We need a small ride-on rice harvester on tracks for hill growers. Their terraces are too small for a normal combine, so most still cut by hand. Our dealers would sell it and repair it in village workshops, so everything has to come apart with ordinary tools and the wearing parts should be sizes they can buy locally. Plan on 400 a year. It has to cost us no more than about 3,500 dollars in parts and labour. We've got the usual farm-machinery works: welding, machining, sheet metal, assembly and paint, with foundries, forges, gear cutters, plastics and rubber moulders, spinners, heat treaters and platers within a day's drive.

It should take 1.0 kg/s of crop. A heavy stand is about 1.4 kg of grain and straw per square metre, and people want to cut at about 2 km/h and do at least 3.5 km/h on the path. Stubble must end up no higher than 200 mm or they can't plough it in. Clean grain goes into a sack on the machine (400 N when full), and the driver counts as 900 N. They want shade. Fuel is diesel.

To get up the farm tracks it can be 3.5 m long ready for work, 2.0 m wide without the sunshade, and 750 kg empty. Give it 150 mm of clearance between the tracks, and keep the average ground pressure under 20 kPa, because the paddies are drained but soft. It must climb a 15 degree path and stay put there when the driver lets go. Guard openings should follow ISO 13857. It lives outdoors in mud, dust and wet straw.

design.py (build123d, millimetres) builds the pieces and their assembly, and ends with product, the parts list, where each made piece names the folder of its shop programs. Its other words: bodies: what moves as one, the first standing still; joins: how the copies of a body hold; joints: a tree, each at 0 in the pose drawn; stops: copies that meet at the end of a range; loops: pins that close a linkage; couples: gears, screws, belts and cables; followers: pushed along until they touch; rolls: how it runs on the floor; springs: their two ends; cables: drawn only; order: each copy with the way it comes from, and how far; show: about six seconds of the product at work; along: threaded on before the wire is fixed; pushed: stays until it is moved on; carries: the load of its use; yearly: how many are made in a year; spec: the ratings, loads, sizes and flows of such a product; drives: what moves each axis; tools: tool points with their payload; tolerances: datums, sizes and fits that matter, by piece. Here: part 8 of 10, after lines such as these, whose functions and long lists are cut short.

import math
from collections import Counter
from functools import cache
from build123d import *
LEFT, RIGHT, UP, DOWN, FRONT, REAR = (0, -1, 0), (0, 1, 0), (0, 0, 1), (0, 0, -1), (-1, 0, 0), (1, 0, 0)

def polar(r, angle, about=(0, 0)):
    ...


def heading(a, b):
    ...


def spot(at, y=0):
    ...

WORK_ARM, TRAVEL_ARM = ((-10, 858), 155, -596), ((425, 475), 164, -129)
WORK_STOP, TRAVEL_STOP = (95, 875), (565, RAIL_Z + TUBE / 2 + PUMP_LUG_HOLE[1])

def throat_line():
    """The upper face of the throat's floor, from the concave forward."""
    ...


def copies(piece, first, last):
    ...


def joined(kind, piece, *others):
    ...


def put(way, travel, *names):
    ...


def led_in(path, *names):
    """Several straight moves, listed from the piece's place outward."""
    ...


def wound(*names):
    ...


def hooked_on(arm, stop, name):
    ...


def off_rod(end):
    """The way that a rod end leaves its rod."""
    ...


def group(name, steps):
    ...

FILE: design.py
JOINS = [
    *joined("weld", "Frame rail-2", "Thresher stay-2", "Frame post-2", "Frame post-4", "Caliper bracket-1", "Caliper bracket-3", "Thresher bearer-1", "Engine bearer-1", "Deck member-1", "Rear tube-1", "Long tensioner post-2", *copies("Ram lug", 1, 2)),
    *joined("weld", "Frame rail-1", "Thresher stay-1", "Frame post-1", "Frame post-3", "Caliper bracket-2", "Rear tube-1", "Thresher bearer-1", "Engine bearer-1", "Deck member-1", "Pump lug-2", "Link pin-1"),
    *joined("weld", "Roller beam-1", "Idler post-1", "Roller post-1", "Axle plate-1", *copies("Cross member", 1, 2), *copies("Stub axle", 2, 5)),
    *joined("weld", "Roller beam-2", "Idler post-2", "Roller post-2", "Axle plate-2", *copies("Cross member", 1, 2), *copies("Stub axle", 8, 11)),
    *joined("weld", "Thresher bearer-1", *copies("Ram lug", 1, 2), *copies("Crush tube", 1, 4), "Countershaft stand-1", "Pump lug-1"),
    *joined("weld", "Rear tube-1", "Right foot plate-1", "Left foot plate-1", *copies("Tray lug", 1, 2), "Rear gearbox bracket-1", *copies("Foot plate lip", 1, 2)),
    *joined("weld", "Cross member-1", *copies("Frame post", 1, 2), *copies("Swing bracket", 1, 2)),
    *joined("weld", "Deck member-1", "Engine bed-1", "Battery shelf-1", "Guard arm-1"),
    *joined("weld", "Cross member-2", *copies("Frame post", 3, 4), "Front gearbox bracket-1"),
    *joined("weld", "Right foot plate-1", "Foot plate lip-2", "Thresher stay-2"),
    *joined("weld", "Left foot plate-1", "Foot plate lip-1", "Thresher stay-1"),
    *joined("weld", "Engine bearer-1", "Engine bed-1", "Limit lug-1"),
    *joined("weld", "Idler guide-1", "Idler post-1", "Tension lug-1", "M8 weld nut-1"),
    *joined("weld", "Idler guide-2", "Idler post-2", "Tension lug-2", "M8 weld nut-2"),
    *joined("weld", "Roller post-1", "Stub axle-6"),
    *joined("weld", "Roller post-2", "Stub axle-12"),
    *joined("weld", "Limit lug-1", "Link pin-2"),
    *joined("weld", "Idler slide-1", "Stub axle-1", "Tube cap-1"),
    *joined("weld", "Idler slide-2", "Stub axle-7", "Tube cap-2"),
    *joined("weld", "Track sprocket-1", "Sprocket hub-1"),
    *joined("weld", "Track sprocket-2", "Sprocket hub-2"),
    *joined("weld", "Tray rim-1", "Tray floor-1", "Tray front tube-1", *copies("Tray cheek", 1, 2), "Tool box wall-1"),
    *joined("weld", "Tool box wall-1", "Tray floor-1", "Tray front tube-1", "Screw lug-1"),
    *joined("weld", "Tray floor-1", "Tray front tube-1"),
    *joined("weld", "Drum bar-1", *copies("Spike", 1, 10), *copies("Drum disc", 1, 3)),
    *joined("weld", "Drum bar-2", *copies("Spike", 11, 20), *copies("Drum disc", 1, 3)),
    *joined("weld", "Drum bar-3", *copies("Drum disc", 1, 3), *copies("Spike", 21, 30)),
    *joined("weld", "Drum bar-4", *copies("Spike", 31, 40), *copies("Drum disc", 1, 3)),
    *joined("weld", "Drum shaft-1", *copies("Drum disc", 1, 3)),
    *joined("weld", "Grain auger tube-1", "Grain flight-1", *copies("Grain auger disc", 1, 2)),
    *joined("weld", "Grain auger shaft-1", *copies("Grain auger disc", 1, 2)),
    *joined("weld", "Header auger tube-1", "Header flight-1", *copies("Auger paddle", 1, 2), *copies("Header auger disc", 1, 2), "Return flight-1"),
    *joined("weld", "Header auger shaft-1", *copies("Header auger disc", 1, 2)),
    *joined("weld", "Clutch arm-1", "Peg-1"),
    *joined("weld", "Clutch arm-2", "Peg-2"),
    *joined("weld", "Rear sheet-1", "Trough-1", "Right wall-1", "Left wall-1", "Partition-1", "Chute shell-1", "Fan bracket-1", *copies("Chute end", 1, 2), *copies("Stay lug", 1, 2), *copies("M8 weld nut", 5, 6), *copies("M8 weld nut", 12, 15)),
    *joined("weld", "Left wall-1", "Front sheet-1", "Straw floor-1", "Trough-1", "Thresher foot-1", "Cable post-1", "Clutch post-1", *copies("Guard arm", 2, 3), *copies("Screw lug", 2, 4)),
    *joined("weld", "Right wall-1", "Front sheet-1", "Fan bracket-1", "Trough-1", "Thresher foot-2", "Long tensioner post-1", *copies("Guard arm", 6, 7)),
    *joined("weld", "Front sheet-1", "Trough-1", "Partition-1", *copies("Pivot cheek", 1, 2), *copies("M8 weld nut", 3, 4)),
    *joined("weld", "Throat floor-1", *copies("Pivot cheek", 1, 2), *copies("Throat side", 1, 2)),
    *joined("weld", "Front sheet-1", *copies("Throat side", 1, 2)),
    *joined("weld", "Chute shell-1", *copies("Chute end", 1, 2)),
    *joined("weld", "Partition-1", "Straw floor-1"),
    *joined("weld", "Slope brake disc-1", "Hub-1"),
    *joined("weld", "Axle brake hub-1", "Axle brake disc-1"),
    *joined("weld", "Axle brake hub-2", "Axle brake disc-2"),
    *joined("weld", "Left header wall-1", "Header pan-1", "Side rail-1", "Side ledge-1", "Ledge post-1", "Top beam-1", "Low tube-1", "Long tensioner post-3", "Short tensioner post-3", *copies("Guard arm", 11, 13)),
    *joined("weld", "Feeder side-1", "Feeder floor-1", "Feeder roof-1", "Header pan-1", "Pivot ring-1", "Top beam-1", "Short tensioner post-2", "Low tube-1"),
    *joined("weld", "Right header wall-1", "Header pan-1", "Side rail-2", "Top beam-1", "Low tube-1", *copies("Weld stud", 4, 6)),
    *joined("weld", "Feeder side-2", "Feeder floor-1", "Feeder roof-1", "Header pan-1", "Pivot ring-2", "Top beam-1", "Low tube-1"),
    *joined("weld", "Feeder floor-1", *copies("Floor rib", 1, 2), *copies("Header ram lug", 1, 2)),
    *joined("weld", "Reel arm-1", "Reel guard carrier-1", "Arm foot-1", "Reel plate-1", "Arm stay-1"),
    *joined("weld", "Low tube-1", *copies("Cross stand", 1, 4), "Hanger lug-1", "Limit eye-1"),
    *joined("weld", "Cross stand-3", "Left header wall-1", "Cross stand-4"),
    *joined("weld", "Side rail-1", "Arm foot-1", "Step axle-1", "Arm stay-1"),
    *joined("weld", "Reel arm-2", "Arm foot-2", "Reel plate-2", "Arm stay-2"),
    *joined("weld", "Reel guard carrier-1", *copies("Guard arm", 14, 16)),
    *joined("weld", "Header pan-1", "Top beam-1", "Main cutter bar-1"),
    *joined("weld", "Side rail-2", "Arm foot-2", "Arm stay-2"),
    *joined("weld", "Header ram lug-1", *copies("Floor rib", 1, 2)),
    *joined("weld", "Header ram lug-2", *copies("Floor rib", 1, 2)),
    *joined("weld", "Main cutter bar-1", "Rocker post-1"),
    *joined("weld", "Limit eye-1", "Link pin-5"),
    *joined("weld", "Side ledge-1", "Ledge post-1"),
    *joined("weld", "Link pin-3", "Hanger lug-1"),
    *joined("weld", "Outer elevator side-1", "Elevator back-1", "Elevator floor-1", "Elevator boot-1", "Separator body-1", "Short tensioner post-1", *copies("Guard arm", 4, 5), *copies("Weld stud", 1, 3)),
    *joined("weld", "Inner elevator side-1", "Elevator back-1", "Elevator floor-1", "Elevator boot-1", "Separator body-1", "Grain tube-1", "Elevator brace-1"),
    *joined("weld", "Separator body-1", "Separator skirt-1", "Separator cone-1", "Separator funnel-1", "Baffle bar-1", *copies("Side strap", 1, 2), *copies("End strap", 1, 2)),
    *joined("weld", "Bag frame-1", *copies("Side strap", 1, 2), *copies("End strap", 1, 2), *copies("Sack spike", 1, 4), *copies("Clamp lug", 1, 4)),
    *joined("weld", "Elevator boot-1", "Elevator floor-1", "Elevator back-1"),
    *joined("weld", "Grain tube-1", "Grain tube flange-1"),
    *joined("weld", "Bag hook-1", "Handle stem-1", "Clamp jaw-1"),
    *joined("weld", "Bag hook-2", "Handle stem-2", "Clamp jaw-2"),
    *joined("weld", "Concave rib-1", "Concave-1", *copies("M8 weld nut", 7, 8)),
    *joined("weld", "Concave rib-3", "Concave-1", *copies("M8 weld nut", 9, 10)),
    *joined("weld", "Drum cover-1", *copies("Cover vane", 1, 4), *copies("Cover end", 1, 2)),
    *joined("weld", "Main guard face-1", "Main guard rim-1"),
    *joined("weld", "Right guard face-1", "Right guard rim-1"),
    *joined("weld", "Feeder guard face-1", "Feeder guard rim-1"),
    *joined("weld", "Fan scroll-1", "Fan back-1", "Fan grille-1", *copies("Screw lug", 5, 8)),
    *joined("weld", "Fan grille-1", "Fan back-1", "Screw lug-9"),
    *joined("weld", "Inlet drum-1", "Inlet end-1", "Fan front-1", "Hose stub-1"),
    *joined("weld", "Inlet end-1", "M8 weld nut-11"),
    *joined("weld", "Impeller disc-1", *copies("Impeller blade", 1, 6), "Hub-2"),
    *joined("weld", "Second cutter bar-1", "Knife beam-1", "Swing arm-1", "Rocker post-2"),
    *joined("weld", "Knife beam-1", *copies("Swing arm", 1, 2)),
    *joined("weld", "Swing arm-2", "Link pin-4"),
    *joined("weld", "Reel spider-1", "Hub-3"),
    *joined("weld", "Reel spider-2", "Hub-4"),
    *joined("weld", "Reel tube-1", *copies("Reel tube disc", 1, 2)),
    *joined("weld", "Bar crank-1", "Crank pin-1"),
    *joined("weld", "Bar crank-2", "Crank pin-2"),
    *joined("weld", "Bar crank-3", "Crank pin-3"),
    *joined("weld", "Bar crank-4", "Crank pin-4"),
    *joined("weld", "Header guard rim-1", "Header guard face-1"),
    *joined("weld", "Reel guard face-1", "Reel guard rim-1"),
    *joined("weld", "Rocker-1", "Rocker hub-1"),
    *joined("weld", "Rocker-2", "Rocker hub-2"),
    *joined("weld", "Console top-1", *copies("Console side", 1, 2), *copies("Lever bracket", 3, 4), "Gear lever bracket-1", *copies("Lever bracket", 1, 2)),
    *joined("weld", "Parasol socket-1", "Console side-2", "Tube cap-3"),
    *joined("weld", "Long stem-1", "Gear lever plate-1"),
    *joined("weld", "Steering lever plate-1", "Short stem-1", "Peg-3"),
    *joined("weld", "Steering lever plate-2", "Short stem-2", "Peg-4"),
    *joined("weld", "Clutch lever plate-1", "Short stem-3", "Peg-5"),
    *joined("weld", "Clutch lever plate-2", "Long stem-2", "Peg-6"),
    *joined("press", "Road wheel-1", "Inboard bearing outer ring-1", "Shaft bearing outer ring-1", "Axle seal-1", "Hub cap-1"),
    *joined("press", "Road wheel-2", "Inboard bearing outer ring-2", "Shaft bearing outer ring-2", "Axle seal-2", "Hub cap-2"),
    *joined("press", "Road wheel-3", "Inboard bearing outer ring-3", "Shaft bearing outer ring-3", "Axle seal-3", "Hub cap-3"),
    *joined("press", "Road wheel-4", "Inboard bearing outer ring-4", "Shaft bearing outer ring-4", "Axle seal-4", "Hub cap-4"),
    *joined("press", "Road wheel-5", "Inboard bearing outer ring-5", "Shaft bearing outer ring-5", "Axle seal-5", "Hub cap-5"),
    *joined("press", "Road wheel-6", "Inboard bearing outer ring-6", "Shaft bearing outer ring-6", "Axle seal-6", "Hub cap-6"),
    *joined("press", "Road wheel-7", "Inboard bearing outer ring-7", "Shaft bearing outer ring-7", "Axle seal-7", "Hub cap-7"),
    *joined("press", "Road wheel-8", "Inboard bearing outer ring-8", "Shaft bearing outer ring-8", "Axle seal-8", "Hub cap-8"),
    *joined("press", "Road wheel-9", "Inboard bearing outer ring-9", "Shaft bearing outer ring-9", "Axle seal-9", "Hub cap-9"),
    *joined("press", "Road wheel-10", "Inboard bearing outer ring-10", "Shaft bearing outer ring-10", "Axle seal-10", "Hub cap-10"),
    *joined("press", "Road wheel-11", "Inboard bearing outer ring-11", "Shaft bearing outer ring-11", "Axle seal-11", "Hub cap-11"),
    *joined("press", "Road wheel-12", "Inboard bearing outer ring-12", "Shaft bearing outer ring-12", "Axle seal-12", "Hub cap-12"),
    *joined("press", "Stub axle-1", "Inboard bearing inner ring-1", "Shaft bearing inner ring-1"),
    *joined("press", "Stub axle-2", "Inboard bearing inner ring-2", "Shaft bearing inner ring-2"),
    *joined("press", "Stub axle-3", "Inboard bearing inner ring-3", "Shaft bearing inner ring-3"),
    *joined("press", "Stub axle-4", "Inboard bearing inner ring-4", "Shaft bearing inner ring-4"),
    *joined("press", "Stub axle-5", "Inboard bearing inner ring-5", "Shaft bearing inner ring-5"),
    *joined("press", "Stub axle-6", "Inboard bearing inner ring-6", "Shaft bearing inner ring-6"),
    *joined("press", "Stub axle-7", "Inboard bearing inner ring-7", "Shaft bearing inner ring-7"),
    *joined("press", "Stub axle-8", "Inboard bearing inner ring-8", "Shaft bearing inner ring-8"),
    *joined("press", "Stub axle-9", "Inboard bearing inner ring-9", "Shaft bearing inner ring-9"),
    *joined("press", "Stub axle-10", "Inboard bearing inner ring-10", "Shaft bearing inner ring-10"),
    *joined("press", "Stub axle-11", "Inboard bearing inner ring-11", "Shaft bearing inner ring-11"),
    *joined("press", "Stub axle-12", "Inboard bearing inner ring-12", "Shaft bearing inner ring-12"),
    *joined("press", "Left gearbox case-1", "Shaft bearing outer ring-13", "Shaft bearing outer ring-15", "Axle bearing outer ring-3", "Axle bearing outer ring-1", "Axle seal-13", "Shaft seal-1", "Hub cap-13", "Shaft cap-1", "Idle pin-1", "Shift bush-1", "Steering bush-1"),
    *joined("press", "Right gearbox case-1", "Shaft bearing outer ring-14", "Shaft bearing outer ring-16", "Axle bearing outer ring-4", "Axle bearing outer ring-2", "Axle seal-14", "Shaft seal-2", "Hub cap-14", "Shaft cap-2", "Idle pin-1", "Reverse pin-1", "Steering bush-2"),
    *joined("press", "Layshaft-2", *copies("Shaft bearing inner ring", 13, 14)),
    *joined("press", "Layshaft-1", *copies("Shaft bearing inner ring", 15, 16)),
    *joined("press", "Steering shaft-1", *copies("Axle bearing inner ring", 3, 4)),
    *joined("press", "Drive axle-1", "Axle bearing inner ring-1"),
    *joined("press", "Drive axle-2", "Axle bearing inner ring-2"),
    *joined("press", "Grain auger shaft-1", "Shaft bearing inner ring-17"),
    *joined("press", "Fan shaft-1", *copies("Shaft bearing inner ring", 18, 19)),
    *joined("press", "Step axle-1", *copies("Shaft bearing inner ring", 20, 21)),
    *joined("press", "Feeder shaft-1", *copies("Shaft bearing inner ring", 22, 23)),
    *joined("press", "Crank shaft-1", *copies("Shaft bearing inner ring", 24, 25)),
    *joined("press", "Auger cap-1", "Shaft bearing outer ring-17"),
    *joined("press", "Fan bearing housing-1", *copies("Shaft bearing outer ring", 18, 19)),
    *joined("press", "Step pulley-1", *copies("Shaft bearing outer ring", 20, 21)),
    *joined("press", "Trunnion-1", "Shaft bearing outer ring-22"),
    *joined("press", "Trunnion-2", "Shaft bearing outer ring-23"),
    *joined("press", "Swing housing-1", *copies("Shaft bearing outer ring", 24, 25)),
    *joined("snap", "Stub axle-1", "Circlip-1"),
    *joined("snap", "Stub axle-2", "Circlip-2"),
    *joined("snap", "Stub axle-3", "Circlip-3"),
    *joined("snap", "Stub axle-4", "Circlip-4"),
    *joined("snap", "Stub axle-5", "Circlip-5"),
    *joined("snap", "Stub axle-6", "Circlip-6"),
    *joined("snap", "Stub axle-7", "Circlip-7"),
    *joined("snap", "Stub axle-8", "Circlip-8"),
    *joined("snap", "Stub axle-9", "Circlip-9"),
    *joined("snap", "Stub axle-10", "Circlip-10"),
    *joined("snap", "Stub axle-11", "Circlip-11"),
    *joined("snap", "Stub axle-12", "Circlip-12"),
    *joined("snap", "Clutch post-1", "Circlip-13"),
    *joined("snap", "Link pin-1", "Circlip-14"),
    *joined("snap", "Idle pin-1", *copies("Circlip", 15, 16)),
    *joined("snap", "Reverse pin-1", *copies("Circlip", 17, 18)),
    *joined("snap", "Link pin-3", "Circlip-19"),
    *joined("snap", "Link pin-4", "Circlip-20"),
    *joined("snap", "Link pin-5", "Circlip-21"),
    *joined("snap", "Link pin-2", "Circlip-22"),
    *joined("snap", "Rocker post-1", "Circlip-23"),
    *joined("snap", "Rocker post-2", "Circlip-24"),
    *joined("snap", "Step axle-1", "Circlip-25"),
    *joined("snap", "Crank pin-1", "Crank clip-1"),
    *joined("snap", "Crank pin-2", "Crank clip-2"),
    *joined("snap", "Crank pin-3", "Crank clip-3"),
    *joined("snap", "Crank pin-4", "Crank clip-4"),
    *joined("snap", "Ram pin-1", "Circlip-26"),
    *joined("snap", "Ram pin-2", "Circlip-27"),
    *joined("press", "Idle gear-1", "Bronze bush-1"),
    *joined("press", "Reverse idler-1", "Bronze bush-2"),
    *joined("press", "Rocker hub-1", "Bronze bush-3"),
    *joined("press", "Rocker hub-2", "Bronze bush-4"),
    *joined("clamp", "Battery-1", "Plus terminal-1", "Minus terminal-1"),
    *joined("press", "Shift fork shaft-1", "Cross pin-1", "Cross pin-4"),
    *joined("press", "Steering fork shaft-1", "Cross pin-2", "Cross pin-5"),
    *joined("press", "Steering fork shaft-2", "Cross pin-3", "Cross pin-6"),
    *joined("press", "Bar crank-1", "Cross pin-7"),
    *joined("press", "Bar crank-2", "Cross pin-8"),
    *joined("press", "Bar crank-3", "Cross pin-9"),
    *joined("press", "Bar crank-4", "Cross pin-10"),
    *joined("press", "Rocker-1", "Rocker pin-1"),
    *joined("press", "Rocker-2", "Rocker pin-2"),
    *joined("press", "Reel spider-1", *copies("Bar bush", 1, 4)),
    *joined("press", "Reel spider-2", *copies("Bar bush", 5, 8)),
    *joined("press", "Diverter rod-1", "Small grip-1"),
    *joined("press", "Handle stem-1", "Small grip-2"),
    *joined("press", "Handle stem-2", "Small grip-3"),
    *joined("press", "Long stem-1", "Gear knob-1"),
    *joined("press", "Long stem-2", "Clutch grip-1"),
    *joined("press", "Short stem-1", "Steering grip-1"),
    *joined("press", "Short stem-2", "Steering grip-2"),
    *joined("press", "Short stem-3", "Steering grip-3"),
    *joined("press", "Valve lever-1", "Valve knob-1"),
    *joined("clamp", "Hose-1", *copies("Hose clamp", 1, 2)),
    *joined("glue", "Battery strap-1", "Battery pad-1"),
    *joined("press", "Ram lug-2", "Ram pin-1"),
    *joined("press", "Header ram lug-2", "Ram pin-2"),
    *joined("weld", "Diverter rod-1", "Diverter spout-1"),
    *joined("press", "Steering shaft-1", "Centre gear-1"),
    *joined("press", "Left gearbox case-1", *copies("Dowel sleeve", 1, 2)),
    *joined("linked", "Peg-1", "Clutch spring-1"),
    *joined("linked", "Peg-2", "Clutch spring-2"),
    *joined("weld", "Console top-1", *copies("Screw lug", 14, 15), *copies("M8 weld nut", 16, 17)),
    *joined("weld", "Latch-1", "Peg-7"),
    *joined("weld", "Latch-2", "Peg-8"),
    *joined("weld", "Right wall-1", *copies("Guard arm", 8, 9)),
    *joined("weld", "Fan bracket-1", "Guard arm-10"),
    *joined("weld", "Thresher stay-1", *copies("Screw lug", 10, 11)),
    *joined("weld", "Impeller shroud-1", *copies("Impeller blade", 1, 6)),
    *joined("weld", "Pivot tube-1", *copies("Pivot cheek", 1, 2), "Right wall-1"),
    *joined("weld", "Deck member-1", "Stand lug-1"),
    *joined("weld", "Thresher bearer-1", "Stand lug-2"),
    *joined("weld", "Main knife beam-1", "Main cutter bar-1", "Left header wall-1", "Right header wall-1", "Rocker gusset-1"),
    *joined("weld", "Main cutter bar-1", "Rocker gusset-1"),
    *joined("weld", "Concave-1", "Concave rib-2", *copies("Rub bar", 1, 5)),
    *joined("weld", "Left wall-1", "Wall rib-1"),
    *joined("weld", "Console side-1", "Console lip-1", *copies("Guard arm", 17, 18)),
    *joined("weld", "Console side-2", "Console lip-2", *copies("Guard arm", 19, 20)),
    *joined("weld", "Inner elevator side-1", "Neck strap-1"),
    *joined("weld", "Outer elevator side-1", "Neck strap-2"),
    *joined("weld", "Left divider-1", "Divider rod-1"),
    *joined("weld", "Right divider-1", "Divider rod-2"),
    *joined("weld", "Reel arm-1", "Screw lug-12"),
    *joined("weld", "Reel arm-2", "Screw lug-13"),
]

ORDER = [
    group("frame weldment", [
        {"put": ["Cross member-2"]},
        put(DOWN, 70, *copies("Roller beam", 1, 2)),
        put(UP, 20, "Frame post-4"),
        put(UP, 20, "Frame rail-2"),
        put(DOWN, 340, "Rear tube-1"),
        put(UP, 60, "Frame rail-1"),
        put(UP, 20, "Deck member-1"),
        put(UP, 20, "Engine bed-1"),
        put(UP, 180, "Thresher bearer-1"),
        put(UP, 230, "Right foot plate-1"),
        put(UP, 230, "Left foot plate-1"),
        put(UP, 380, *copies("Thresher stay", 1, 2)),
        put(LEFT, 790, "Engine bearer-1"),
        put(LEFT, 900, *copies("Axle plate", 1, 2)),
        put(LEFT, 910, "Cross member-1"),
        put(UP, 660, "Idler post-2"),
        put(LEFT, 280, "Idler post-1"),
        put(LEFT, 280, "Idler guide-1"),
        put(RIGHT, 280, "Idler guide-2"),
        put(UP, 60, *copies("M8 weld nut", 1, 2)),
        put(UP, 290, "Battery shelf-1"),
        put(FRONT, 280, *copies("Swing bracket", 1, 2)),
        put(UP, 660, *copies("Roller post", 1, 2)),
        put(LEFT, 430, "Frame post-3"),
        put(RIGHT, 430, "Frame post-2"),
        put(LEFT, 430, "Frame post-1"),
        put(UP, 290, "Countershaft stand-1"),
        put(UP, 650, "Front gearbox bracket-1"),
        put(RIGHT, 300, *copies("Stub axle", 8, 9)),
        put(LEFT, 300, *copies("Stub axle", 2, 6)),
        put(RIGHT, 300, *copies("Stub axle", 10, 12)),
        put(DOWN, 290, "Rear gearbox bracket-1"),
        put(UP, 490, *copies("Caliper bracket", 1, 3)),
        put(UP, 430, *copies("Tray lug", 1, 2)),
        put(UP, 370, "Long tensioner post-2"),
        put(RIGHT, 20, "Foot plate lip-2"),
        put(LEFT, 20, "Foot plate lip-1"),
        put(UP, 290, "Limit lug-1"),
        put(UP, 340, *copies("Ram lug", 1, 2)),
        put(LEFT, 90, "Link pin-2"),
        put(UP, 370, "Link pin-1"),
        put(UP, 580, "Tension lug-2"),
        put(LEFT, 270, "Tension lug-1"),
        put(UP, 290, "Pump lug-1"),
        put(UP, 60, *copies("Stand lug", 1, 2)),
        put(UP, 340, "Pump lug-2"),
        put(RIGHT, 40, *copies("Screw lug", 10, 11)),
        put(DOWN, 450, "Guard arm-1"),
        put(UP, 340, *copies("Crush tube", 1, 4)),
    ]),
    {"put": ["@frame weldment"]},
    led_in([(0, -60, 0), (0, 0, 200)], "M10x55 bolt-8"),
    led_in([(0, -60, 0), (0, 0, 120)], "M10x55 bolt-7"),
    led_in([(0, 55, 0), (0, 0, 120)], "M10 lock nut-7"),
    led_in([(0, 55, 0), (0, 0, 200)], "M10 lock nut-8"),
    group("travel clutch", [
        group("travel arm weldment", [
            {"put": ["Clutch arm-2"]},
            put(LEFT, 20, "Peg-2"),
        ]),
        {"put": ["@travel arm weldment"]},
        put(RIGHT, 20, "Jockey pulley-2", "Jockey sleeve-2"),
        put(LEFT, 100, "Jockey bolt-2"),
        put(RIGHT, 30, "M12 lock nut-4"),
        hooked_on(TRAVEL_ARM, TRAVEL_STOP, "Clutch spring-2"),
    ]),
    led_in([(0, 15, 0), (0, 0, 380)], "@travel clutch"),
    led_in([(0, 15, 0), (0, 0, 370)], "Circlip-14"),
    group("gearbox", [
        group("left half", [
            {"put": ["Left gearbox case-1"]},
            put(REAR, 200, "Shift bush-1"),
            put(REAR, 120, "Steering bush-1"),
            put(RIGHT, 20, *copies("Dowel sleeve", 1, 2)),
            put(RIGHT, 100, "Axle bearing outer ring-1", "Axle bearing inner ring-1"),
            put(RIGHT, 100, "Axle bearing outer ring-3", "Axle bearing inner ring-3"),
            put(RIGHT, 100, "Shaft bearing outer ring-15", "Shaft bearing inner ring-15"),
            put(RIGHT, 100, "Shaft bearing outer ring-13", "Shaft bearing inner ring-13"),
            put(LEFT, 100, "Drive axle-1"),
            led_in([(14.9, 0, -1.73), (0, 90, 0)], "Axle key-1"),
            put(RIGHT, 90, "Bull gear-1"),
            led_in([(52.65, 0, -6.11), (0, 80, 0)], "Set screw-34"),
            put(RIGHT, 90, "Dog spring-1"),
            led_in([(0, 19, 0), (53.03, 0, 53.03), (0, 50, 0)], "Dog pinion-1"),
            led_in([(0, 0, 15), (0, 80, 0)], "Steering finger-1"),
            put(RIGHT, 60, "Shift finger-1"),
            put(REAR, 210, "Shift fork shaft-1"),
            put(REAR, 130, "Steering fork shaft-1"),
            put(RIGHT, 80, *copies("Cross pin", 4, 5)),
            led_in([(5.13, 0, -14.1), (0, 60, 0)], "Cluster gear-1"),
        ]),
        {"put": ["@left half"]},
        group("steering shaft", [
            {"put": ["Steering shaft-1"]},
            put(RIGHT, 110, "Centre gear-1"),
        ]),
        put(RIGHT, 130, "@steering shaft"),
        group("layshaft", [
            {"put": ["Layshaft-1"]},
            put((0.9397, 0, 0.342), 20, "Gear key-2"),
            put(RIGHT, 230, "Second gear-1"),
            put(RIGHT, 160, "Lay pinion-1"),
            put(LEFT, 30, "Layshaft shim-1"),
        ]),
        put(RIGHT, 190, "@layshaft"),
        group("idle shaft", [
            {"put": ["Idle pin-1"]},
            put(RIGHT, 110, "Bronze bush-1"),
            put(RIGHT, 110, "Idle gear-1"),
            put(RIGHT, 90, "Circlip-16"),
            put(LEFT, 90, "Circlip-15"),
        ]),
        put(RIGHT, 240, "@idle shaft"),
        group("input shaft", [
            {"put": ["Layshaft-2"]},
            put((0.9397, 0, 0.342), 20, "Gear key-1"),
        ]),
        put(RIGHT, 290, "@input shaft"),
        put(RIGHT, 140, "First gear-1"),
        put(RIGHT, 110, "Reverse gear-1"),
        group("reverse shaft", [
            {"put": ["Reverse pin-1"]},
            put(RIGHT, 60, "Bronze bush-2"),
            put(RIGHT, 60, "Reverse idler-1"),
            put(RIGHT, 50, "Circlip-18"),
            put(LEFT, 20, "Circlip-17"),
        ]),
        put(RIGHT, 110, "@reverse shaft"),
        put(RIGHT, 80, "Layshaft shim-2"),

        group("right half", [
            {"put": ["Right gearbox case-1"]},
            put(REAR, 160, "Steering bush-2"),
            put(LEFT, 100, "Axle bearing outer ring-2", "Axle bearing inner ring-2"),
            put(LEFT, 100, "Axle bearing outer ring-4", "Axle bearing inner ring-4"),
            put(LEFT, 100, "Shaft bearing outer ring-16", "Shaft bearing inner ring-16"),
            put(LEFT, 100, "Shaft bearing outer ring-14", "Shaft bearing inner ring-14"),
            put(RIGHT, 100, "Drive axle-2"),
            led_in([(14.9, 0, -1.73), (0, -90, 0)], "Axle key-2"),
            put(LEFT, 90, "Bull gear-2"),
            led_in([(52.65, 0, -6.11), (0, -80, 0)], "Set screw-35"),
            put(LEFT, 90, "Dog spring-2"),
            led_in([(0, -19, 0), (53.03, 0, 53.03), (0, -50, 0)], "Dog pinion-2"),
            led_in([(0, 0, 15), (0, -80, 0)], "Steering finger-2"),
            put(REAR, 170, "Steering fork shaft-2"),
            put(LEFT, 80, "Cross pin-6"),
        ]),
        put(RIGHT, 150, "@right half"),
        put(LEFT, 460, *copies("Case bolt", 1, 6)),
        put(RIGHT, 420, *copies("M8 lock nut", 5, 10)),
        put(LEFT, 340, "Axle seal-13"),
        put(LEFT, 60, "Shaft seal-1"),
        put(RIGHT, 340, "Axle seal-14"),
        put(RIGHT, 60, "Shaft seal-2"),
        put(LEFT, 20, "Hub cap-13", "Shaft cap-1"),
        put(RIGHT, 20, "Hub cap-14", "Shaft cap-2"),
        put((0.9933, 0, -0.1153), 220, *copies("Key 8", 5, 6)),
        put((0.9397, 0, 0.342), 250, *copies("Key 6", 3, 4)),
        put(LEFT, 330, "Input pulley-1"),
        group("right disc weldment", [
            {"put": ["Axle brake hub-2"]},
            put(RIGHT, 50, "Axle brake disc-2"),
        ]),
        put(RIGHT, 310, "@right disc weldment"),
        group("left disc weldment", [
            {"put": ["Axle brake hub-1"]},
            put(LEFT, 50, "Axle brake disc-1"),
        ]),
        put(LEFT, 310, "@left disc weldment"),
        group("slope disc weldment", [
            {"put": ["Slope brake disc-1"]},
            put(LEFT, 30, "Hub-1"),
        ]),
        put(RIGHT, 330, "@slope disc weldment"),
        put(UP, 50, "Filler plug-1"),
        put(DOWN, 30, "Drain plug-1"),
        put((0.9397, 0, 0.342), 170, "Set screw-4"),
        put((0.9933, 0, -0.1153), 210, *copies("Set screw", 32, 33)),
        put((0.9397, 0, 0.342), 250, "Set screw-3"),
    ]),
    led_in([(1.41, 0, -1.41), (0, 0, -560)], "@gearbox"),
    led_in([(0, -57, 0), (0, 0, 600)], "M12x40 bolt with thread lock-3"),
    led_in([(0, 30, 0), (0, 0, 600)], "M12 lock nut-5"),
    put(LEFT, 620, "M12x40 bolt with thread lock-4"),
    put(RIGHT, 570, "M12 lock nut-6"),
    led_in([(15, 0, 0), (0, 0, 460)], "Fork arm-2"),
    put(REAR, 180, "Fork arm-1"),
    led_in([(15, 0, 0), (0, 0, 460)], "Fork arm-3"),
    put(DOWN, 290, *copies("Cross pin", 2, 3)),
    put(UP, 240, "Cross pin-1"),
    led_in([(0, 0, 14), (-1090, 0, 0)], "Axle caliper-2", "Axle caliper lever-2"),
    led_in([(0, 0, 10), (350, 0, 0)], "Axle caliper-1", "Axle caliper lever-1"),
    put(UP, 260, "Slope caliper-1", "Slope caliper lever-1"),
    led_in([(0, 26, 0), (0, 0, 230)], "M8x20 bolt with thread lock-6"),
    put(RIGHT, 450, *copies("M8x20 bolt with thread lock", 9, 10)),
    put(LEFT, 450, *copies("M8x20 bolt with thread lock", 7, 8)),
    put(RIGHT, 450, "M8x20 bolt with thread lock-5"),
    group("right idler slide weldment", [
        {"put": ["Idler slide-2"]},
        put(RIGHT, 50, "Stub axle-7"),
        put(REAR, 20, "Tube cap-2"),
    ]),
    put(FRONT, 200, "@right idler slide weldment"),
    group("left idler slide weldment", [
        {"put": ["Idler slide-1"]},
        put(LEFT, 50, "Stub axle-1"),
        put(REAR, 20, "Tube cap-1"),
    ]),
    put(FRONT, 200, "@left idler slide weldment"),
    led_in([(15, 0, 0), (0, 270, 0)], "M12 jam nut-2"),
    led_in([(80, 0, 0), (0, 270, 0)], "Track tension screw-2"),
    led_in([(15, 0, 0), (0, -270, 0)], "M12 jam nut-1"),
    led_in([(80, 0, 0), (0, -270, 0)], "Track tension screw-1"),
    put(UP, 60, *copies("M8x16 bolt with thread lock", 1, 2)),
    led_in([(0, -15, 0), (280, 0, 0)], "Large unit nut-4"),
    led_in([(0, -15, 0), (0, 0, -170)], "Large unit nut-3"),
    led_in([(0, 15, 0), (280, 0, 0)], "Large unit nut-2"),
    led_in([(0, 15, 0), (0, 0, -170)], "Large unit nut-1"),
    *[
        step
        for k, (out, into) in enumerate([(LEFT, RIGHT)] * 6 + [(RIGHT, LEFT)] * 6, 1)
        for step in (
            group(f"wheel {k}", [{"put": [f"Road wheel-{k}"]}, put(into, 40, f"Inboard bearing outer ring-{k}", f"Inboard bearing inner ring-{k}"), put(into, 20, f"Axle seal-{k}")]),
            put(out, 240, f"@wheel {k}"),
        )
    ],
    put(RIGHT, 270, "Large bearing unit-2", "Large unit ring-2"),
    put(LEFT, 270, "Large bearing unit-1", "Large unit ring-1"),
    put(LEFT, 160, "Shaft bearing outer ring-4", "Shaft bearing inner ring-4"),
    put(LEFT, 160, "Shaft bearing outer ring-3", "Shaft bearing inner ring-3"),
    put(LEFT, 160, "Shaft bearing outer ring-2", "Shaft bearing inner ring-2"),
    put(RIGHT, 160, "Shaft bearing outer ring-12", "Shaft bearing inner ring-12"),
    put(RIGHT, 160, "Shaft bearing outer ring-11", "Shaft bearing inner ring-11"),
    put(RIGHT, 160, "Shaft bearing outer ring-10", "Shaft bearing inner ring-10"),
    put(LEFT, 160, "Shaft bearing outer ring-1", "Shaft bearing inner ring-1"),
    put(RIGHT, 160, "Shaft bearing outer ring-9", "Shaft bearing inner ring-9"),
    put(RIGHT, 160, "Shaft bearing outer ring-8", "Shaft bearing inner ring-8"),
    put(RIGHT, 160, "Shaft bearing outer ring-7", "Shaft bearing inner ring-7"),
    put(LEFT, 160, "Shaft bearing outer ring-6", "Shaft bearing inner ring-6"),
    put(LEFT, 160, "Shaft bearing outer ring-5", "Shaft bearing inner ring-5"),
    put(RIGHT, 150, "Circlip-9"),
    put(RIGHT, 140, "Hub cap-9"),
    put(RIGHT, 150, "Circlip-8"),
    put(RIGHT, 140, "Hub cap-8"),
    put(RIGHT, 150, "Circlip-7"),
    put(RIGHT, 140, "Hub cap-7"),
    put(LEFT, 150, "Circlip-6"),
    put(LEFT, 140, "Hub cap-6"),
    put(LEFT, 150, "Circlip-5"),
    put(LEFT, 140, "Hub cap-5"),
    put(LEFT, 150, "Circlip-4"),
    put(LEFT, 140, "Hub cap-4"),
    put(LEFT, 150, "Circlip-3"),
    put(LEFT, 140, "Hub cap-3"),
    put(LEFT, 150, "Circlip-2"),
    put(LEFT, 140, "Hub cap-2"),
    put(RIGHT, 150, "Circlip-12"),
    put(RIGHT, 140, "Hub cap-12"),
    put(RIGHT, 150, "Circlip-11"),
    put(RIGHT, 140, "Hub cap-11"),
    put(RIGHT, 150, "Circlip-10"),
    put(RIGHT, 140, "Hub cap-10"),
    put(LEFT, 150, "Circlip-1"),
    put(LEFT, 140, "Hub cap-1"),
    put(RIGHT, 300, *copies("Large unit bolt", 3, 4)),
    put(LEFT, 300, *copies("Large unit bolt", 1, 2)),
    put(REAR, 310, *copies("Ring screw", 16, 17)),
    put((0.9933, 0, -0.1153), 310, *copies("Axle key", 3, 4)),
    group("right sprocket weldment", [
        {"put": ["Track sprocket-2"]},
        put(RIGHT, 50, "Sprocket hub-2"),
    ]),
    put(RIGHT, 230, "@right sprocket weldment"),
    group("left sprocket weldment", [
        {"put": ["Track sprocket-1"]},
        put(LEFT, 50, "Sprocket hub-1"),
    ]),
    put(LEFT, 230, "@left sprocket weldment"),
    put((0.9933, 0, -0.1153), 310, *copies("Set screw", 36, 37)),
    put(LEFT, 170, "Axle end washer-1"),
    put(LEFT, 190, "M10x25 bolt with thread lock-1"),
    put(RIGHT, 170, "Axle end washer-2"),
    put(RIGHT, 190, "M10x25 bolt with thread lock-2"),
    wound(*copies("Track", 1, 2)),
    put(UP, 280, "Battery-1"),
    put(UP, 110, "Battery pad-1"),
    put(UP, 280, "Battery strap-1"),
    led_in([(0, 0, -15), (0, -910, 0)], "M8 lock nut-4"),
    led_in([(0, 0, -15), (0, 280, 0)], "M8 lock nut-3"),
    put(UP, 300, *copies("M8x20 bolt with thread lock", 1, 2)),
    put(UP, 110, "Plus terminal-1"),
    put(UP, 110, "Minus terminal-1"),
    group("second knife", [
        group("swing weldment", [
            {"put": ["Second cutter bar-1"]},
            put((-0.342, 0, -0.9397), 60, "Knife beam-1"),
            put((-0.342, 0, -0.9397), 150, *copies("Swing arm", 1, 2)),
            put((0.342, 0, 0.9397), 80, "Rocker post-2"),
            put(LEFT, 660, "Link pin-4"),
        ]),
        {"put": ["@swing weldment"]},
        put((0.342, 0, 0.9397), 60, *copies("Knife guard", 5, 8)),
        put((0.342, 0, 0.9397), 80, *copies("Wear plate", 6, 10)),
        put((-0.342, 0, -0.9397), 150, *copies("Lock washer", 9, 16)),
        put((-0.342, 0, -0.9397), 160, *copies("M6x12 bolt with thread lock", 11, 18)),
        group("second sickle", [
            {"put": ["Second knife back-1"]},
            put((0.342, 0, 0.9397), 30, "Knife section-30"),
            put((0.342, 0, 0.9397), 50, "Knife section-29"),
            put((0.342, 0, 0.9397), 50, "Knife section-28"),
            put((0.342, 0, 0.9397), 50, "Knife section-27"),
            put((0.342, 0, 0.9397), 50, "Knife section-26"),
            put((0.342, 0, 0.9397), 50, "Knife section-25"),
            put((0.342, 0, 0.9397), 50, "Knife section-24"),
            put((0.342, 0, 0.9397), 50, "Knife section-23"),
            put((0.342, 0, 0.9397), 50, "Knife section-22"),
            put((0.342, 0, 0.9397), 50, "Knife section-21"),
            put((0.342, 0, 0.9397), 50, "Knife section-20"),
            put((0.342, 0, 0.9397), 50, "Knife section-19"),
            put((0.342, 0, 0.9397), 50, "Knife section-18"),
            put((0.342, 0, 0.9397), 50, "Knife section-17"),
            put((0.342, 0, 0.9397), 50, "Knife section-16"),
            put((0.342, 0, 0.9397), 50, *copies("Section screw with thread lock", 31, 60)),
        ]),
        put((0.342, 0, 0.9397), 90, "@second sickle"),
        put((0.342, 0, 0.9397), 80, *copies("Clip shim", 6, 10)),
        put((0.342, 0, 0.9397), 80, "Hold-down clip-10"),
        put((0.342, 0, 0.9397), 70, "Lock washer-26"),
        put((0.342, 0, 0.9397), 80, "Hold-down clip-9"),
        put((0.342, 0, 0.9397), 70, "Lock washer-25"),
        put((0.342, 0, 0.9397), 80, "Hold-down clip-8"),
        put((0.342, 0, 0.9397), 70, "Lock washer-24"),
        put((0.342, 0, 0.9397), 80, "Hold-down clip-7"),
        put((0.342, 0, 0.9397), 70, "Lock washer-23"),
        put((0.342, 0, 0.9397), 80, "Hold-down clip-6"),
        put((0.342, 0, 0.9397), 70, "Lock washer-22"),
        put((0.342, 0, 0.9397), 90, *copies("M6x20 bolt", 13, 17)),
        put((0.342, 0, 0.9397), 40, "Knife block-2"),
        group("second rocker", [
            group("second rocker weldment", [
                {"put": ["Rocker-2"]},
                put((0.342, 0, 0.9397), 70, "Rocker hub-2"),
            ]),
            {"put": ["@second rocker weldment"]},
            put((0.342, 0, 0.9397), 60, "Bronze bush-4"),
            put((0.342, 0, 0.9397), 40, "Rocker pin-2"),
        ]),
        put((0.342, 0, 0.9397), 100, "@second rocker"),
        put((0.342, 0, 0.9397), 80, "Circlip-24"),
    ]),
    put(FRONT, 410, "@second knife"),
    group("swing spindle", [
        {"put": ["Swing housing-1"]},
        put(RIGHT, 30, "Shaft bearing outer ring-25", "Shaft bearing inner ring-25"),
        put(LEFT, 30, "Shaft bearing outer ring-24", "Shaft bearing inner ring-24"),
    ]),
    led_in([(0, 142, 0), (0, 0, -400)], "@swing spindle"),
    led_in([(0, 30, 0), (0, 0, 470)], "M8x16 bolt with thread lock-13"),
    put(RIGHT, 620, *copies("M8x16 bolt with thread lock", 14, 15)),
    led_in([(0, -217, 0), (-120, 0, 0), (0, -500, 0)], "Crank shaft-1"),
    put((-0.1564, 0, -0.9877), 350, "Key 6-23"),
    led_in([(0, 54, 0), (0, 0, -420)], "Middle pulley-5"),
    put((-0.1564, 0, -0.9877), 350, "Key 6-24"),
    led_in([(0, -52, 0), (0, 0, -380)], "Knife crank-2"),
    put((-0.1564, 0, -0.9877), 350, *copies("Set screw", 23, 24)),
    group("second knife tensioner", [
        {"put": ["Tensioner arm-2"]},
        put(LEFT, 20, "Tensioner pulley-2", "Tensioner sleeve-2"),
        put(RIGHT, 70, "M10x55 bolt-2"),
        put(LEFT, 30, "M10 lock nut-2"),
    ]),
    put(UP, 380, "@second knife tensioner"),
    led_in([(0, -30, 0), (0, 0, 370)], "M10x25 bolt with thread lock-8"),
    group("second knife rod", [
        {"put": ["Second knife rod-1"]},
        put(off_rod(8), 40, "M12 jam nut-6"),
        put(off_rod(9), 40, "M12 jam nut-7"),
        put(off_rod(8), 30, "Knife rod end ball-3", "Knife rod end body-3"),
        put(off_rod(9), 30, "Knife rod end ball-4", "Knife rod end body-4"),
    ]),
    put((-0.7071, 0, 0.7071), 690, "@second knife rod"),
    led_in([(0, -42, 0), (0, 0, -380)], "M12x40 bolt with thread lock-13"),
    put((0.342, 0, 0.9397), 480, "M12x40 bolt with thread lock-12"),
    group("thresher weldment", [
        {"put": ["M8 weld nut-6"]},
        put(LEFT, 80, "Rear sheet-1"),
        put(UP, 610, "Left wall-1"),
        put(LEFT, 120, "Wall rib-1"),
        put(UP, 610, "Right wall-1"),
        put(FRONT, 530, "Partition-1"),
        put(FRONT, 530, *copies("M8 weld nut", 12, 15)),
        put(DOWN, 610, "Front sheet-1"),
        put(DOWN, 440, "Fan bracket-1"),
        put(DOWN, 510, *copies("Pivot cheek", 1, 2)),
        put(LEFT, 380, "Pivot tube-1"),
        put(DOWN, 130, "Trough-1"),
        put(DOWN, 610, "M8 weld nut-4"),
        put(spot(polar(1, heading(*throat_line()[:2]))), 300, "Throat floor-1"),
        put(UP, 300, *copies("Throat side", 1, 2)),
        put((0.9184, 0, -0.3956), 540, "Chute shell-1"),
        put(UP, 370, "Straw floor-1"),
        put(DOWN, 610, "M8 weld nut-5"),
        put((0.9184, 0, -0.3956), 490, *copies("Chute end", 1, 2)),
        put(LEFT, 20, "Clutch post-1"),
        put(DOWN, 20, *copies("Thresher foot", 1, 2)),
        put(RIGHT, 20, "Long tensioner post-1"),
        put(UP, 310, "Cable post-1"),
        put(DOWN, 310, *copies("Stay lug", 1, 2)),
        put(RIGHT, 80, *copies("Guard arm", 6, 10)),
        put((-0.622, 0, 0.783), 80, "Guard arm-3"),
        put((0.9013, 0, -0.4332), 590, "Guard arm-2"),
        put(DOWN, 610, "M8 weld nut-3"),
        put(RIGHT, 1070, *copies("Screw lug", 2, 4)),
    ]),
    put(UP, 290, "@thresher weldment"),
    led_in([(0, 0, 100), (-1010, 0, 0)], "Foot bolt-4"),
    led_in([(0, 0, 100), (-1010, 0, 0)], "Foot bolt-3"),
    led_in([(0, 0, 100), (-572.76, 0, 572.76)], "Foot bolt-2"),
    led_in([(0, 0, 100), (-572.76, 0, 572.76)], "Foot bolt-1"),
    led_in([(0, 33, 0), (510, 0, 0)], "M10x30 bolt-2"),
    led_in([(0, -33, 0), (510, 0, 0)], "M10x30 bolt-1"),
    led_in([(0, -22, 0), (510, 0, 0)], "M10 lock nut-14"),
    led_in([(0, 22, 0), (510, 0, 0)], "M10 lock nut-13"),
    led_in([(0, 0, -15), (0, 170, 0)], "M10 lock nut-12"),
    led_in([(0, 0, -15), (0, 200, 0)], "M10 lock nut-11"),
    led_in([(0, 0, -15), (0, -170, 0)], "M10 lock nut-10"),
    led_in([(0, 0, -15), (0, -210, 0)], "M10 lock nut-9"),
    put(FRONT, 1060, "Small bearing unit-2", "Small unit ring-2"),
    led_in([(0, -30, 0), (810, 0, 0)], "M10x30 bolt-6"),
    led_in([(0, -30, 0), (-970, 0, 0)], "M10x30 bolt-5"),
    led_in([(0, 15, 0), (810, 0, 0)], "M10 lock nut-18"),
    led_in([(0, 15, 0), (900, 0, 0)], "M10 lock nut-17"),
    put(FRONT, 1040, "Countershaft pulley-1"),
    put(LEFT, 640, "Countershaft-1"),
    {"put": ["Key 6-2"], "path": [[15.0, 0.0, 0.0], [0.0, 0.0, -640.0]], "aside": {"Countershaft pulley-1": [0, 34, 0]}},
    led_in([(15, 0, 0), (0, 0, -640)], "Set screw-2"),
    led_in([(0, 15, 0), (810, 0, 0)], "M10 lock nut-16"),
    led_in([(0, 15, 0), (-551.54, 0, 551.54)], "M10 lock nut-15"),
    put(LEFT, 140, "Small bearing unit-1", "Small unit ring-1"),
    put(LEFT, 160, *copies("M10x30 bolt", 3, 4)),
    led_in([(0, 38, 0), (-1060, 0, 0)], "Pump stand-1"),
    led_in([(0, -34, 0), (-1020, 0, 0)], "M8x30 bolt with thread lock-2"),
    led_in([(0, -34, 0), (-990, 0, 0)], "M8x30 bolt with thread lock-1"),
    led_in([(0, 20, 0), (-1020, 0, 0)], "M8 lock nut-2"),
    led_in([(0, 20, 0), (-990, 0, 0)], "M8 lock nut-1"),
    led_in([(15, 0, 0), (0, 0, -640)], "Key 6-27"),
    put(REAR, 830, *copies("Ring screw", 3, 4)),
    led_in([(0, 39, 0), (-1060, 0, 0)], "Pump body-1", "Pump rotor-1"),
    led_in([(0, -23, 0), (-970, 0, 0)], "M8x20 bolt with thread lock-4"),
    led_in([(0, -23, 0), (0, 0, -640)], "M8x20 bolt with thread lock-3"),
    led_in([(0, 0, 70), (-600, 0, 0)], "Pivot stand-1"),
    led_in([(0, -44, 0), (-600, 0, 0)], *copies("M12x40 bolt with thread lock", 5, 6)),
    led_in([(0, -44, 0), (0, 0, 650)], "M12x40 bolt with thread lock-7"),
    led_in([(0, -44, 0), (0, 0, -120)], "M12x40 bolt with thread lock-8"),
    led_in([(0, 32, 0), (-860, 0, 0)], "M12 lock nut-7"),
    led_in([(0, 32, 0), (-970, 0, 0)], "M12 lock nut-8"),
    put(RIGHT, 32, *copies("M12 lock nut", 9, 10)),
    put((-0.9134, 0, 0.407), 1080, "Ram barrel-1", "Ram rod-1"),
    led_in([(0, 58, 0), (890, 0, 0)], "Ram pin-1"),
    led_in([(0, -7, 0), (-980, 0, 0)], "Circlip-26"),
    led_in([(0, 0, -30), (0, -370, 0)], "M10x25 bolt with thread lock-6"),
    led_in([(0, 0, -30), (0, -210, 0)], "M10x25 bolt with thread lock-5"),
    led_in([(0, 0, -30), (0, -370, 0)], "M10x25 bolt with thread lock-4"),
    led_in([(0, 0, -30), (0, -210, 0)], "M10x25 bolt with thread lock-3"),
    put(UP, 510, "Engine block-1", "Engine covers-1", "Engine shaft-1"),
    group("header", [
        group("header weldment", [
            {"put": ["Header pan-1"]},
            put((0.1736, 0, 0.9848), 270, "Main cutter bar-1"),
            put((-0.1736, 0, -0.9848), 40, "Main knife beam-1"),
            put((0.1736, 0, 0.9848), 20, "Top beam-1"),
            put((0.9848, 0, -0.1736), 660, "Left header wall-1"),
            put((-0.1736, 0, -0.9848), 40, "Rocker gusset-1"),
            put((-0.1736, 0, -0.9848), 80, "Low tube-1"),
            put((0.1736, 0, 0.9848), 530, "Limit eye-1"),
            put(RIGHT, 1100, "Link pin-5"),
            put(RIGHT, 120, "Feeder side-2"),
            put((0.9848, 0, -0.1736), 710, "Feeder side-1"),
            put((-0.1736, 0, -0.9848), 40, "Hanger lug-1"),
            put(RIGHT, 580, "Link pin-3"),
            put(RIGHT, 50, "Right header wall-1"),
            put(REAR, 700, "Feeder floor-1"),
            put((0.1736, 0, 0.9848), 190, *copies("Side rail", 1, 2)),
            put(REAR, 650, "Feeder roof-1"),
            put((0.1736, 0, 0.9848), 160, *copies("Arm foot", 1, 2)),
            put(RIGHT, 50, "Reel arm-2"),
            put(LEFT, 130, "Reel arm-1"),
            put((0.1736, 0, 0.9848), 370, "Reel guard carrier-1"),
            put((0.1736, 0, 0.9848), 110, *copies("Reel plate", 1, 2)),
            put((-0.1736, 0, -0.9848), 170, *copies("Header ram lug", 1, 2)),
            put(REAR, 670, *copies("Cross stand", 1, 3)),
            put(REAR, 670, "Cross stand-4"),
            put((0.0662, 0, -0.9978), 170, *copies("Floor rib", 1, 2)),
            put(UP, 200, *copies("Screw lug", 12, 13)),
            put((0.1736, 0, 0.9848), 420, *copies("Arm stay", 1, 2)),
            put(LEFT, 90, "Step axle-1"),
            put(LEFT, 130, "Long tensioner post-3"),
            put((-0.1736, 0, -0.9848), 480, "Side ledge-1"),
            put((-0.1736, 0, -0.9848), 450, "Ledge post-1"),
            put(RIGHT, 140, "Pivot ring-2"),
            put(LEFT, 940, "Pivot ring-1"),
            put((0.1736, 0, 0.9848), 790, "Rocker post-1"),
            put(LEFT, 940, *copies("Short tensioner post", 2, 3)),
            put((-0.0988, 0, -0.9951), 340, "Guard arm-12"),
            put((0.7639, 0, 0.6454), 790, "Guard arm-11"),
            put((0.7343, 0, 0.6788), 490, *copies("Guard arm", 15, 16)),
            put((0.5131, 0, 0.8583), 440, "Guard arm-14"),
            put(LEFT, 130, "Guard arm-13"),
            put(RIGHT, 50, *copies("Weld stud", 4, 6)),
        ]),
        {"put": ["@header weldment"]},
        led_in([(0, 20, 0), (0, 0, 300)], "M6x12 bolt with thread lock-1"),
        led_in([(0, -20, 0), (0, 0, 300)], "M6x12 bolt with thread lock-2"),
        put(UP, 750, "Knife guard-4"),
        put((0.1736, 0, 0.9848), 760, *copies("Knife guard", 2, 3)),
        put(UP, 750, "Knife guard-1"),
        put((0.1736, 0, 0.9848), 780, *copies("Wear plate", 1, 5)),
        put((-0.1736, 0, -0.9848), 220, *copies("Lock washer", 1, 8)),
        put((-0.1736, 0, -0.9848), 230, *copies("M6x12 bolt with thread lock", 3, 10)),
        group("main sickle", [
            {"put": ["Main knife back-1"]},
            put((0.1736, 0, 0.9848), 20, "Knife section-9"),
            put((0.1736, 0, 0.9848), 30, "Knife section-8"),
            put((0.1736, 0, 0.9848), 30, "Knife section-7"),
            put((0.1736, 0, 0.9848), 30, "Knife section-6"),
            put((0.1736, 0, 0.9848), 30, "Knife section-5"),
            put((0.1736, 0, 0.9848), 30, "Knife section-4"),
            put((0.1736, 0, 0.9848), 30, "Knife section-3"),
            put((0.1736, 0, 0.9848), 30, "Knife section-2", "Knife section-15"),
            put((0.1736, 0, 0.9848), 30, "Knife section-14"),
            put((0.1736, 0, 0.9848), 30, "Knife section-13"),
            put((0.1736, 0, 0.9848), 30, "Knife section-12"),
            put((0.1736, 0, 0.9848), 30, "Knife section-11"),
            put((0.1736, 0, 0.9848), 30, "Knife section-1", "Knife section-10"),
            put((0.1736, 0, 0.9848), 40, *copies("Section screw with thread lock", 1, 30)),
        ]),
        put(LEFT, 1310, "@main sickle"),
        put((0.1736, 0, 0.9848), 770, *copies("Clip shim", 1, 5)),
        put((0.1736, 0, 0.9848), 770, "Hold-down clip-5"),
        put((0.1736, 0, 0.9848), 760, "Lock washer-21"),
        put((0.1736, 0, 0.9848), 770, "Hold-down clip-4"),
        put((0.1736, 0, 0.9848), 760, "Lock washer-20"),
        put((0.1736, 0, 0.9848), 770, "Hold-down clip-3"),
        put((0.1736, 0, 0.9848), 760, "Lock washer-19"),
        put((0.1736, 0, 0.9848), 770, "Hold-down clip-2"),
        put((0.1736, 0, 0.9848), 760, "Lock washer-18"),
        put((0.1736, 0, 0.9848), 770, "Hold-down clip-1"),
        put((0.1736, 0, 0.9848), 760, "Lock washer-17"),
        put((0.1736, 0, 0.9848), 780, *copies("M6x20 bolt", 8, 12)),
        put(REAR, 650, "Small bearing unit-8", "Small unit ring-8"),
        led_in([(0, -30, 0), (620, 0, 0)], "M10x30 bolt-18"),
        led_in([(0, -30, 0), (640, 0, 0)], "M10x30 bolt-17"),
        led_in([(0, 13, 0), (620, 0, 0)], "M10 lock nut-30"),
        led_in([(0, 13, 0), (640, 0, 0)], "M10 lock nut-29"),
        put(REAR, 650, "Small bearing unit-9", "Small unit ring-9"),
        led_in([(0, -30, 0), (620, 0, 0)], "M10x30 bolt-20"),
        led_in([(0, -30, 0), (640, 0, 0)], "M10x30 bolt-19"),
        put(DOWN, 280, "Small bearing unit-6", "Small unit ring-6"),
        led_in([(0, -30, 0), (0, 0, -260)], "M10x30 bolt-13"),
        led_in([(0, 13, 0), (620, 0, 0)], "M10 lock nut-32"),
        led_in([(0, 13, 0), (640, 0, 0)], "M10 lock nut-31"),
        led_in([(0, 15, 0), (530, 0, 0)], "M10 lock nut-26"),
        led_in([(0, 15, 0), (620, 0, 0)], "M10 lock nut-25"),
        put(LEFT, 960, "M10x30 bolt-14"),
        led_in([(400, 0, 20), (240, 0, -42)], "Chain sprocket-2", "Chain sprocket-5"),
        put(RIGHT, 490, "Feeder nose shaft-1"),
        {**led_in([(15, 0, -2.6), (-500, 0, 500)], "Key 6-14", "Key 6-26"), "aside": {"Chain sprocket-2": [0, 34, 0], "Chain sprocket-5": [0, 34, 0]}},
        put(LEFT, 900, "Cross shaft-1"),
        led_in([(-0.69, 0, -3.94), (630, 0, 0)], "Key 6-15"),
        led_in([(0, 40, 0), (679.51, 0, -119.78)], "Middle pulley-4"),
        led_in([(-1.74, 0, -9.85), (630.28, 0, -111.13)], "Set screw-15"),
        led_in([(30, 0, -5.3), (425, 0, 42), (300, 0, -60)], "Set screw-14", "Set screw-26"),
        led_in([(0, 46, 0), (620, 0, 0)], "Small bearing unit-7", "Small unit ring-7"),
        led_in([(0, 30, 0), (0, 0, -260)], "M10x30 bolt-15"),
        led_in([(0, -15, 0), (530, 0, 0)], "M10 lock nut-28"),
        led_in([(0, -15, 0), (-728.32, 0, 728.32)], "M10 lock nut-27"),
        put(LEFT, 130, "Small bearing unit-14", "Small unit ring-14"),
        put(LEFT, 180, *copies("M10x55 bolt", 11, 12)),
        led_in([(0, 32, 0), (620, 0, 0)], "M10 lock nut-47"),
        led_in([(0, 32, 0), (640, 0, 0)], "M10 lock nut-46"),
        put(RIGHT, 160, "M10x30 bolt-16"),
        led_in([(2.6, 0, 14.77), (0, -110, 0)], "Ring screw-28"),
        put((0.9976, 0, 0.0698), 550, *copies("Ring screw", 8, 9)),
        put((0.1736, 0, 0.9848), 810, *copies("Ring screw", 10, 11)),
        group("header tensioner", [
            {"put": ["Tensioner arm-5"]},
            put(LEFT, 20, "Tensioner pulley-5", "Tensioner sleeve-5"),
            put(RIGHT, 70, "M10x55 bolt-5"),
            put(LEFT, 30, "M10 lock nut-5"),
        ]),
        put(UP, 790, "@header tensioner"),
        put(LEFT, 930, "M10x25 bolt with thread lock-11"),
        put(LEFT, 130, "Small bearing unit-10", "Small unit ring-10"),
        put(LEFT, 150, *copies("M10x30 bolt", 21, 22)),
        put(RIGHT, 1260, *copies("M10 lock nut", 33, 34)),
        group("header auger weldment", [
            {"put": ["Header auger tube-1"]},
            put(RIGHT, 30, "Header auger disc-2"),
            put(RIGHT, 1320, "Header auger shaft-1"),
            put(RIGHT, 1240, "Header flight-1"),
            put(RIGHT, 150, "Return flight-1"),
            put(LEFT, 150, "Header auger disc-1"),
            put(RIGHT, 440, "Auger paddle-2"),
            put(UP, 80, "Auger paddle-1"),
        ]),
        put(RIGHT, 1370, "@header auger weldment"),
        group("auger bearing", [
            {"put": ["Auger plate-1"]},
            put(RIGHT, 20, "Small bearing unit-11", "Small unit ring-11"),
            put(RIGHT, 70, *copies("M10x30 bolt", 23, 24)),
            put(LEFT, 30, *copies("M10 lock nut", 35, 36)),
        ]),
        put(RIGHT, 70, "@auger bearing"),
        led_in([(14.77, 0, -2.6), (0, -110, 0)], "Ring screw-12"),
        put((0.9848, 0, -0.1736), 840, "Ring screw-13"),
        put((0.1736, 0, 0.9848), 40, "Knife block-1"),
        group("main rocker", [
            group("main rocker weldment", [
                {"put": ["Rocker-1"]},
                put((0.1736, 0, 0.9848), 40, "Rocker hub-1"),
            ]),
            {"put": ["@main rocker weldment"]},
            put((0.1736, 0, 0.9848), 40, "Bronze bush-3"),
            put((0.1736, 0, 0.9848), 40, "Rocker pin-1"),
        ]),
        led_in([(4.34, 0, 24.62), (0, -90, 0)], "@main rocker"),
        put(RIGHT, 50, *copies("M8 lock nut", 24, 26)),
        put((0.1736, 0, 0.9848), 750, "Circlip-23"),
        group("reel", [
            {"put": ["Reel shaft-1"]},
            put(REAR, 20, "Key 6-21"),
            group("left spider", [
                group("left spider weldment", [
                    {"put": ["Reel spider-1"]},
                    put(LEFT, 20, "Hub-3"),
                ]),
                {"put": ["@left spider weldment"]},
                put(REAR, 280, "Set screw-21"),
                put(LEFT, 60, *copies("Bar bush", 1, 4)),
            ]),
            put(LEFT, 210, "@left spider"),
            group("reel tube weldment", [
                {"put": ["Reel tube-1"]},
                put(LEFT, 1090, *copies("Reel tube disc", 1, 2)),
            ]),
            put(RIGHT, 1200, "@reel tube weldment"),
            group("tine bar 4", [
                {"put": ["Tine bar-4"]},
                put(DOWN, 250, *copies("Tine", 37, 48)),
                put(UP, 20, *copies("Tine nut", 37, 48)),
            ]),
            put(RIGHT, 1230, "@tine bar 4"),
            group("tine bar 3", [
                {"put": ["Tine bar-3"]},
                put(DOWN, 250, *copies("Tine", 25, 36)),
                put(UP, 20, *copies("Tine nut", 25, 36)),
            ]),
            put(RIGHT, 1230, "@tine bar 3"),
            group("tine bar 2", [
                {"put": ["Tine bar-2"]},
                put(DOWN, 250, *copies("Tine", 13, 24)),
                put(UP, 20, *copies("Tine nut", 13, 24)),
            ]),
            put(RIGHT, 1230, "@tine bar 2"),
            group("tine bar 1", [
                {"put": ["Tine bar-1"]},
                put(DOWN, 250, *copies("Tine", 1, 12)),
                put(UP, 20, *copies("Tine nut", 1, 12)),
            ]),
            put(RIGHT, 1230, "@tine bar 1"),
            put(REAR, 280, "Key 6-22"),
            group("right spider", [
                group("right spider weldment", [
                    {"put": ["Reel spider-2"]},
                    put(RIGHT, 20, "Hub-4"),
                ]),
                {"put": ["@right spider weldment"]},
                put(REAR, 280, "Set screw-22"),
                put(RIGHT, 60, *copies("Bar bush", 5, 8)),
            ]),
            put(RIGHT, 130, "@right spider"),
            put(LEFT, 50, *[f"Bar collar-{k}" for k in (1, 3, 5, 7)]),
            put(RIGHT, 40, *[f"Bar collar-{k}" for k in (2, 4, 6, 8)]),
            put(REAR, 20, *copies("Ring screw", 20, 27)),
            group("crank 4 weldment", [
                {"put": ["Bar crank-4"]},
                put(LEFT, 20, "Crank pin-4"),
            ]),
            put(LEFT, 170, "@crank 4 weldment"),
            group("crank 3 weldment", [
                {"put": ["Bar crank-3"]},
                put(LEFT, 20, "Crank pin-3"),
            ]),
            put(LEFT, 170, "@crank 3 weldment"),
            group("crank 2 weldment", [
                {"put": ["Bar crank-2"]},
                put(LEFT, 20, "Crank pin-2"),
            ]),
            put(LEFT, 170, "@crank 2 weldment"),
            group("crank 1 weldment", [
                {"put": ["Bar crank-1"]},
                put(LEFT, 20, "Crank pin-1"),
            ]),
            put(LEFT, 170, "@crank 1 weldment"),
            put(REAR, 50, "Cross pin-10"),
            put(FRONT, 50, "Cross pin-9"),
            put(REAR, 560, *copies("Cross pin", 7, 8)),
            put(LEFT, 150, "Eccentric spider-1"),
            led_in([(-15, 0, 0), (0, 0, 600)], "Crank clip-4"),
            led_in([(-15, 0, 0), (0, 0, 100)], "Crank clip-1"),
            put(FRONT, 40, *copies("Crank clip", 2, 3)),
            put(LEFT, 150, "Eccentric disc-1"),
        ]),
        put(UP, 530, "@reel"),
        led_in([(0, -9, 0), (0, 0, 300)], "M10 lock nut-38"),
        led_in([(0, -9, 0), (0, 0, 300)], "M10 lock nut-37"),
        led_in([(0, 5, 0), (0, 0, 300)], "M10 lock nut-40"),
        led_in([(0, 5, 0), (0, 0, 300)], "M10 lock nut-39"),
        put(LEFT, 140, "Small bearing unit-13", "Small unit ring-13"),
        put(RIGHT, 50, "Small bearing unit-12", "Small unit ring-12"),
        put(LEFT, 180, *copies("M10x55 bolt", 9, 10)),
        put(RIGHT, 70, *copies("M10x30 bolt", 25, 26)),
        led_in([(10, 0, 0), (0, 0, 290)], "Ring screw-15"),
        led_in([(10, 0, 0), (0, 0, 290)], "Ring screw-14"),
        group("header auger tensioner", [
            {"put": ["Tensioner arm-6"]},
            put(LEFT, 20, "Tensioner pulley-6", "Tensioner sleeve-6"),
            put(RIGHT, 70, "M10x55 bolt-6"),
            put(LEFT, 30, "M10 lock nut-6"),
        ]),
        put(LEFT, 130, "@header auger tensioner"),
        put(LEFT, 130, "M10x25 bolt with thread lock-12"),
        put((0.9848, 0, -0.1736), 850, "Key 6-18"),
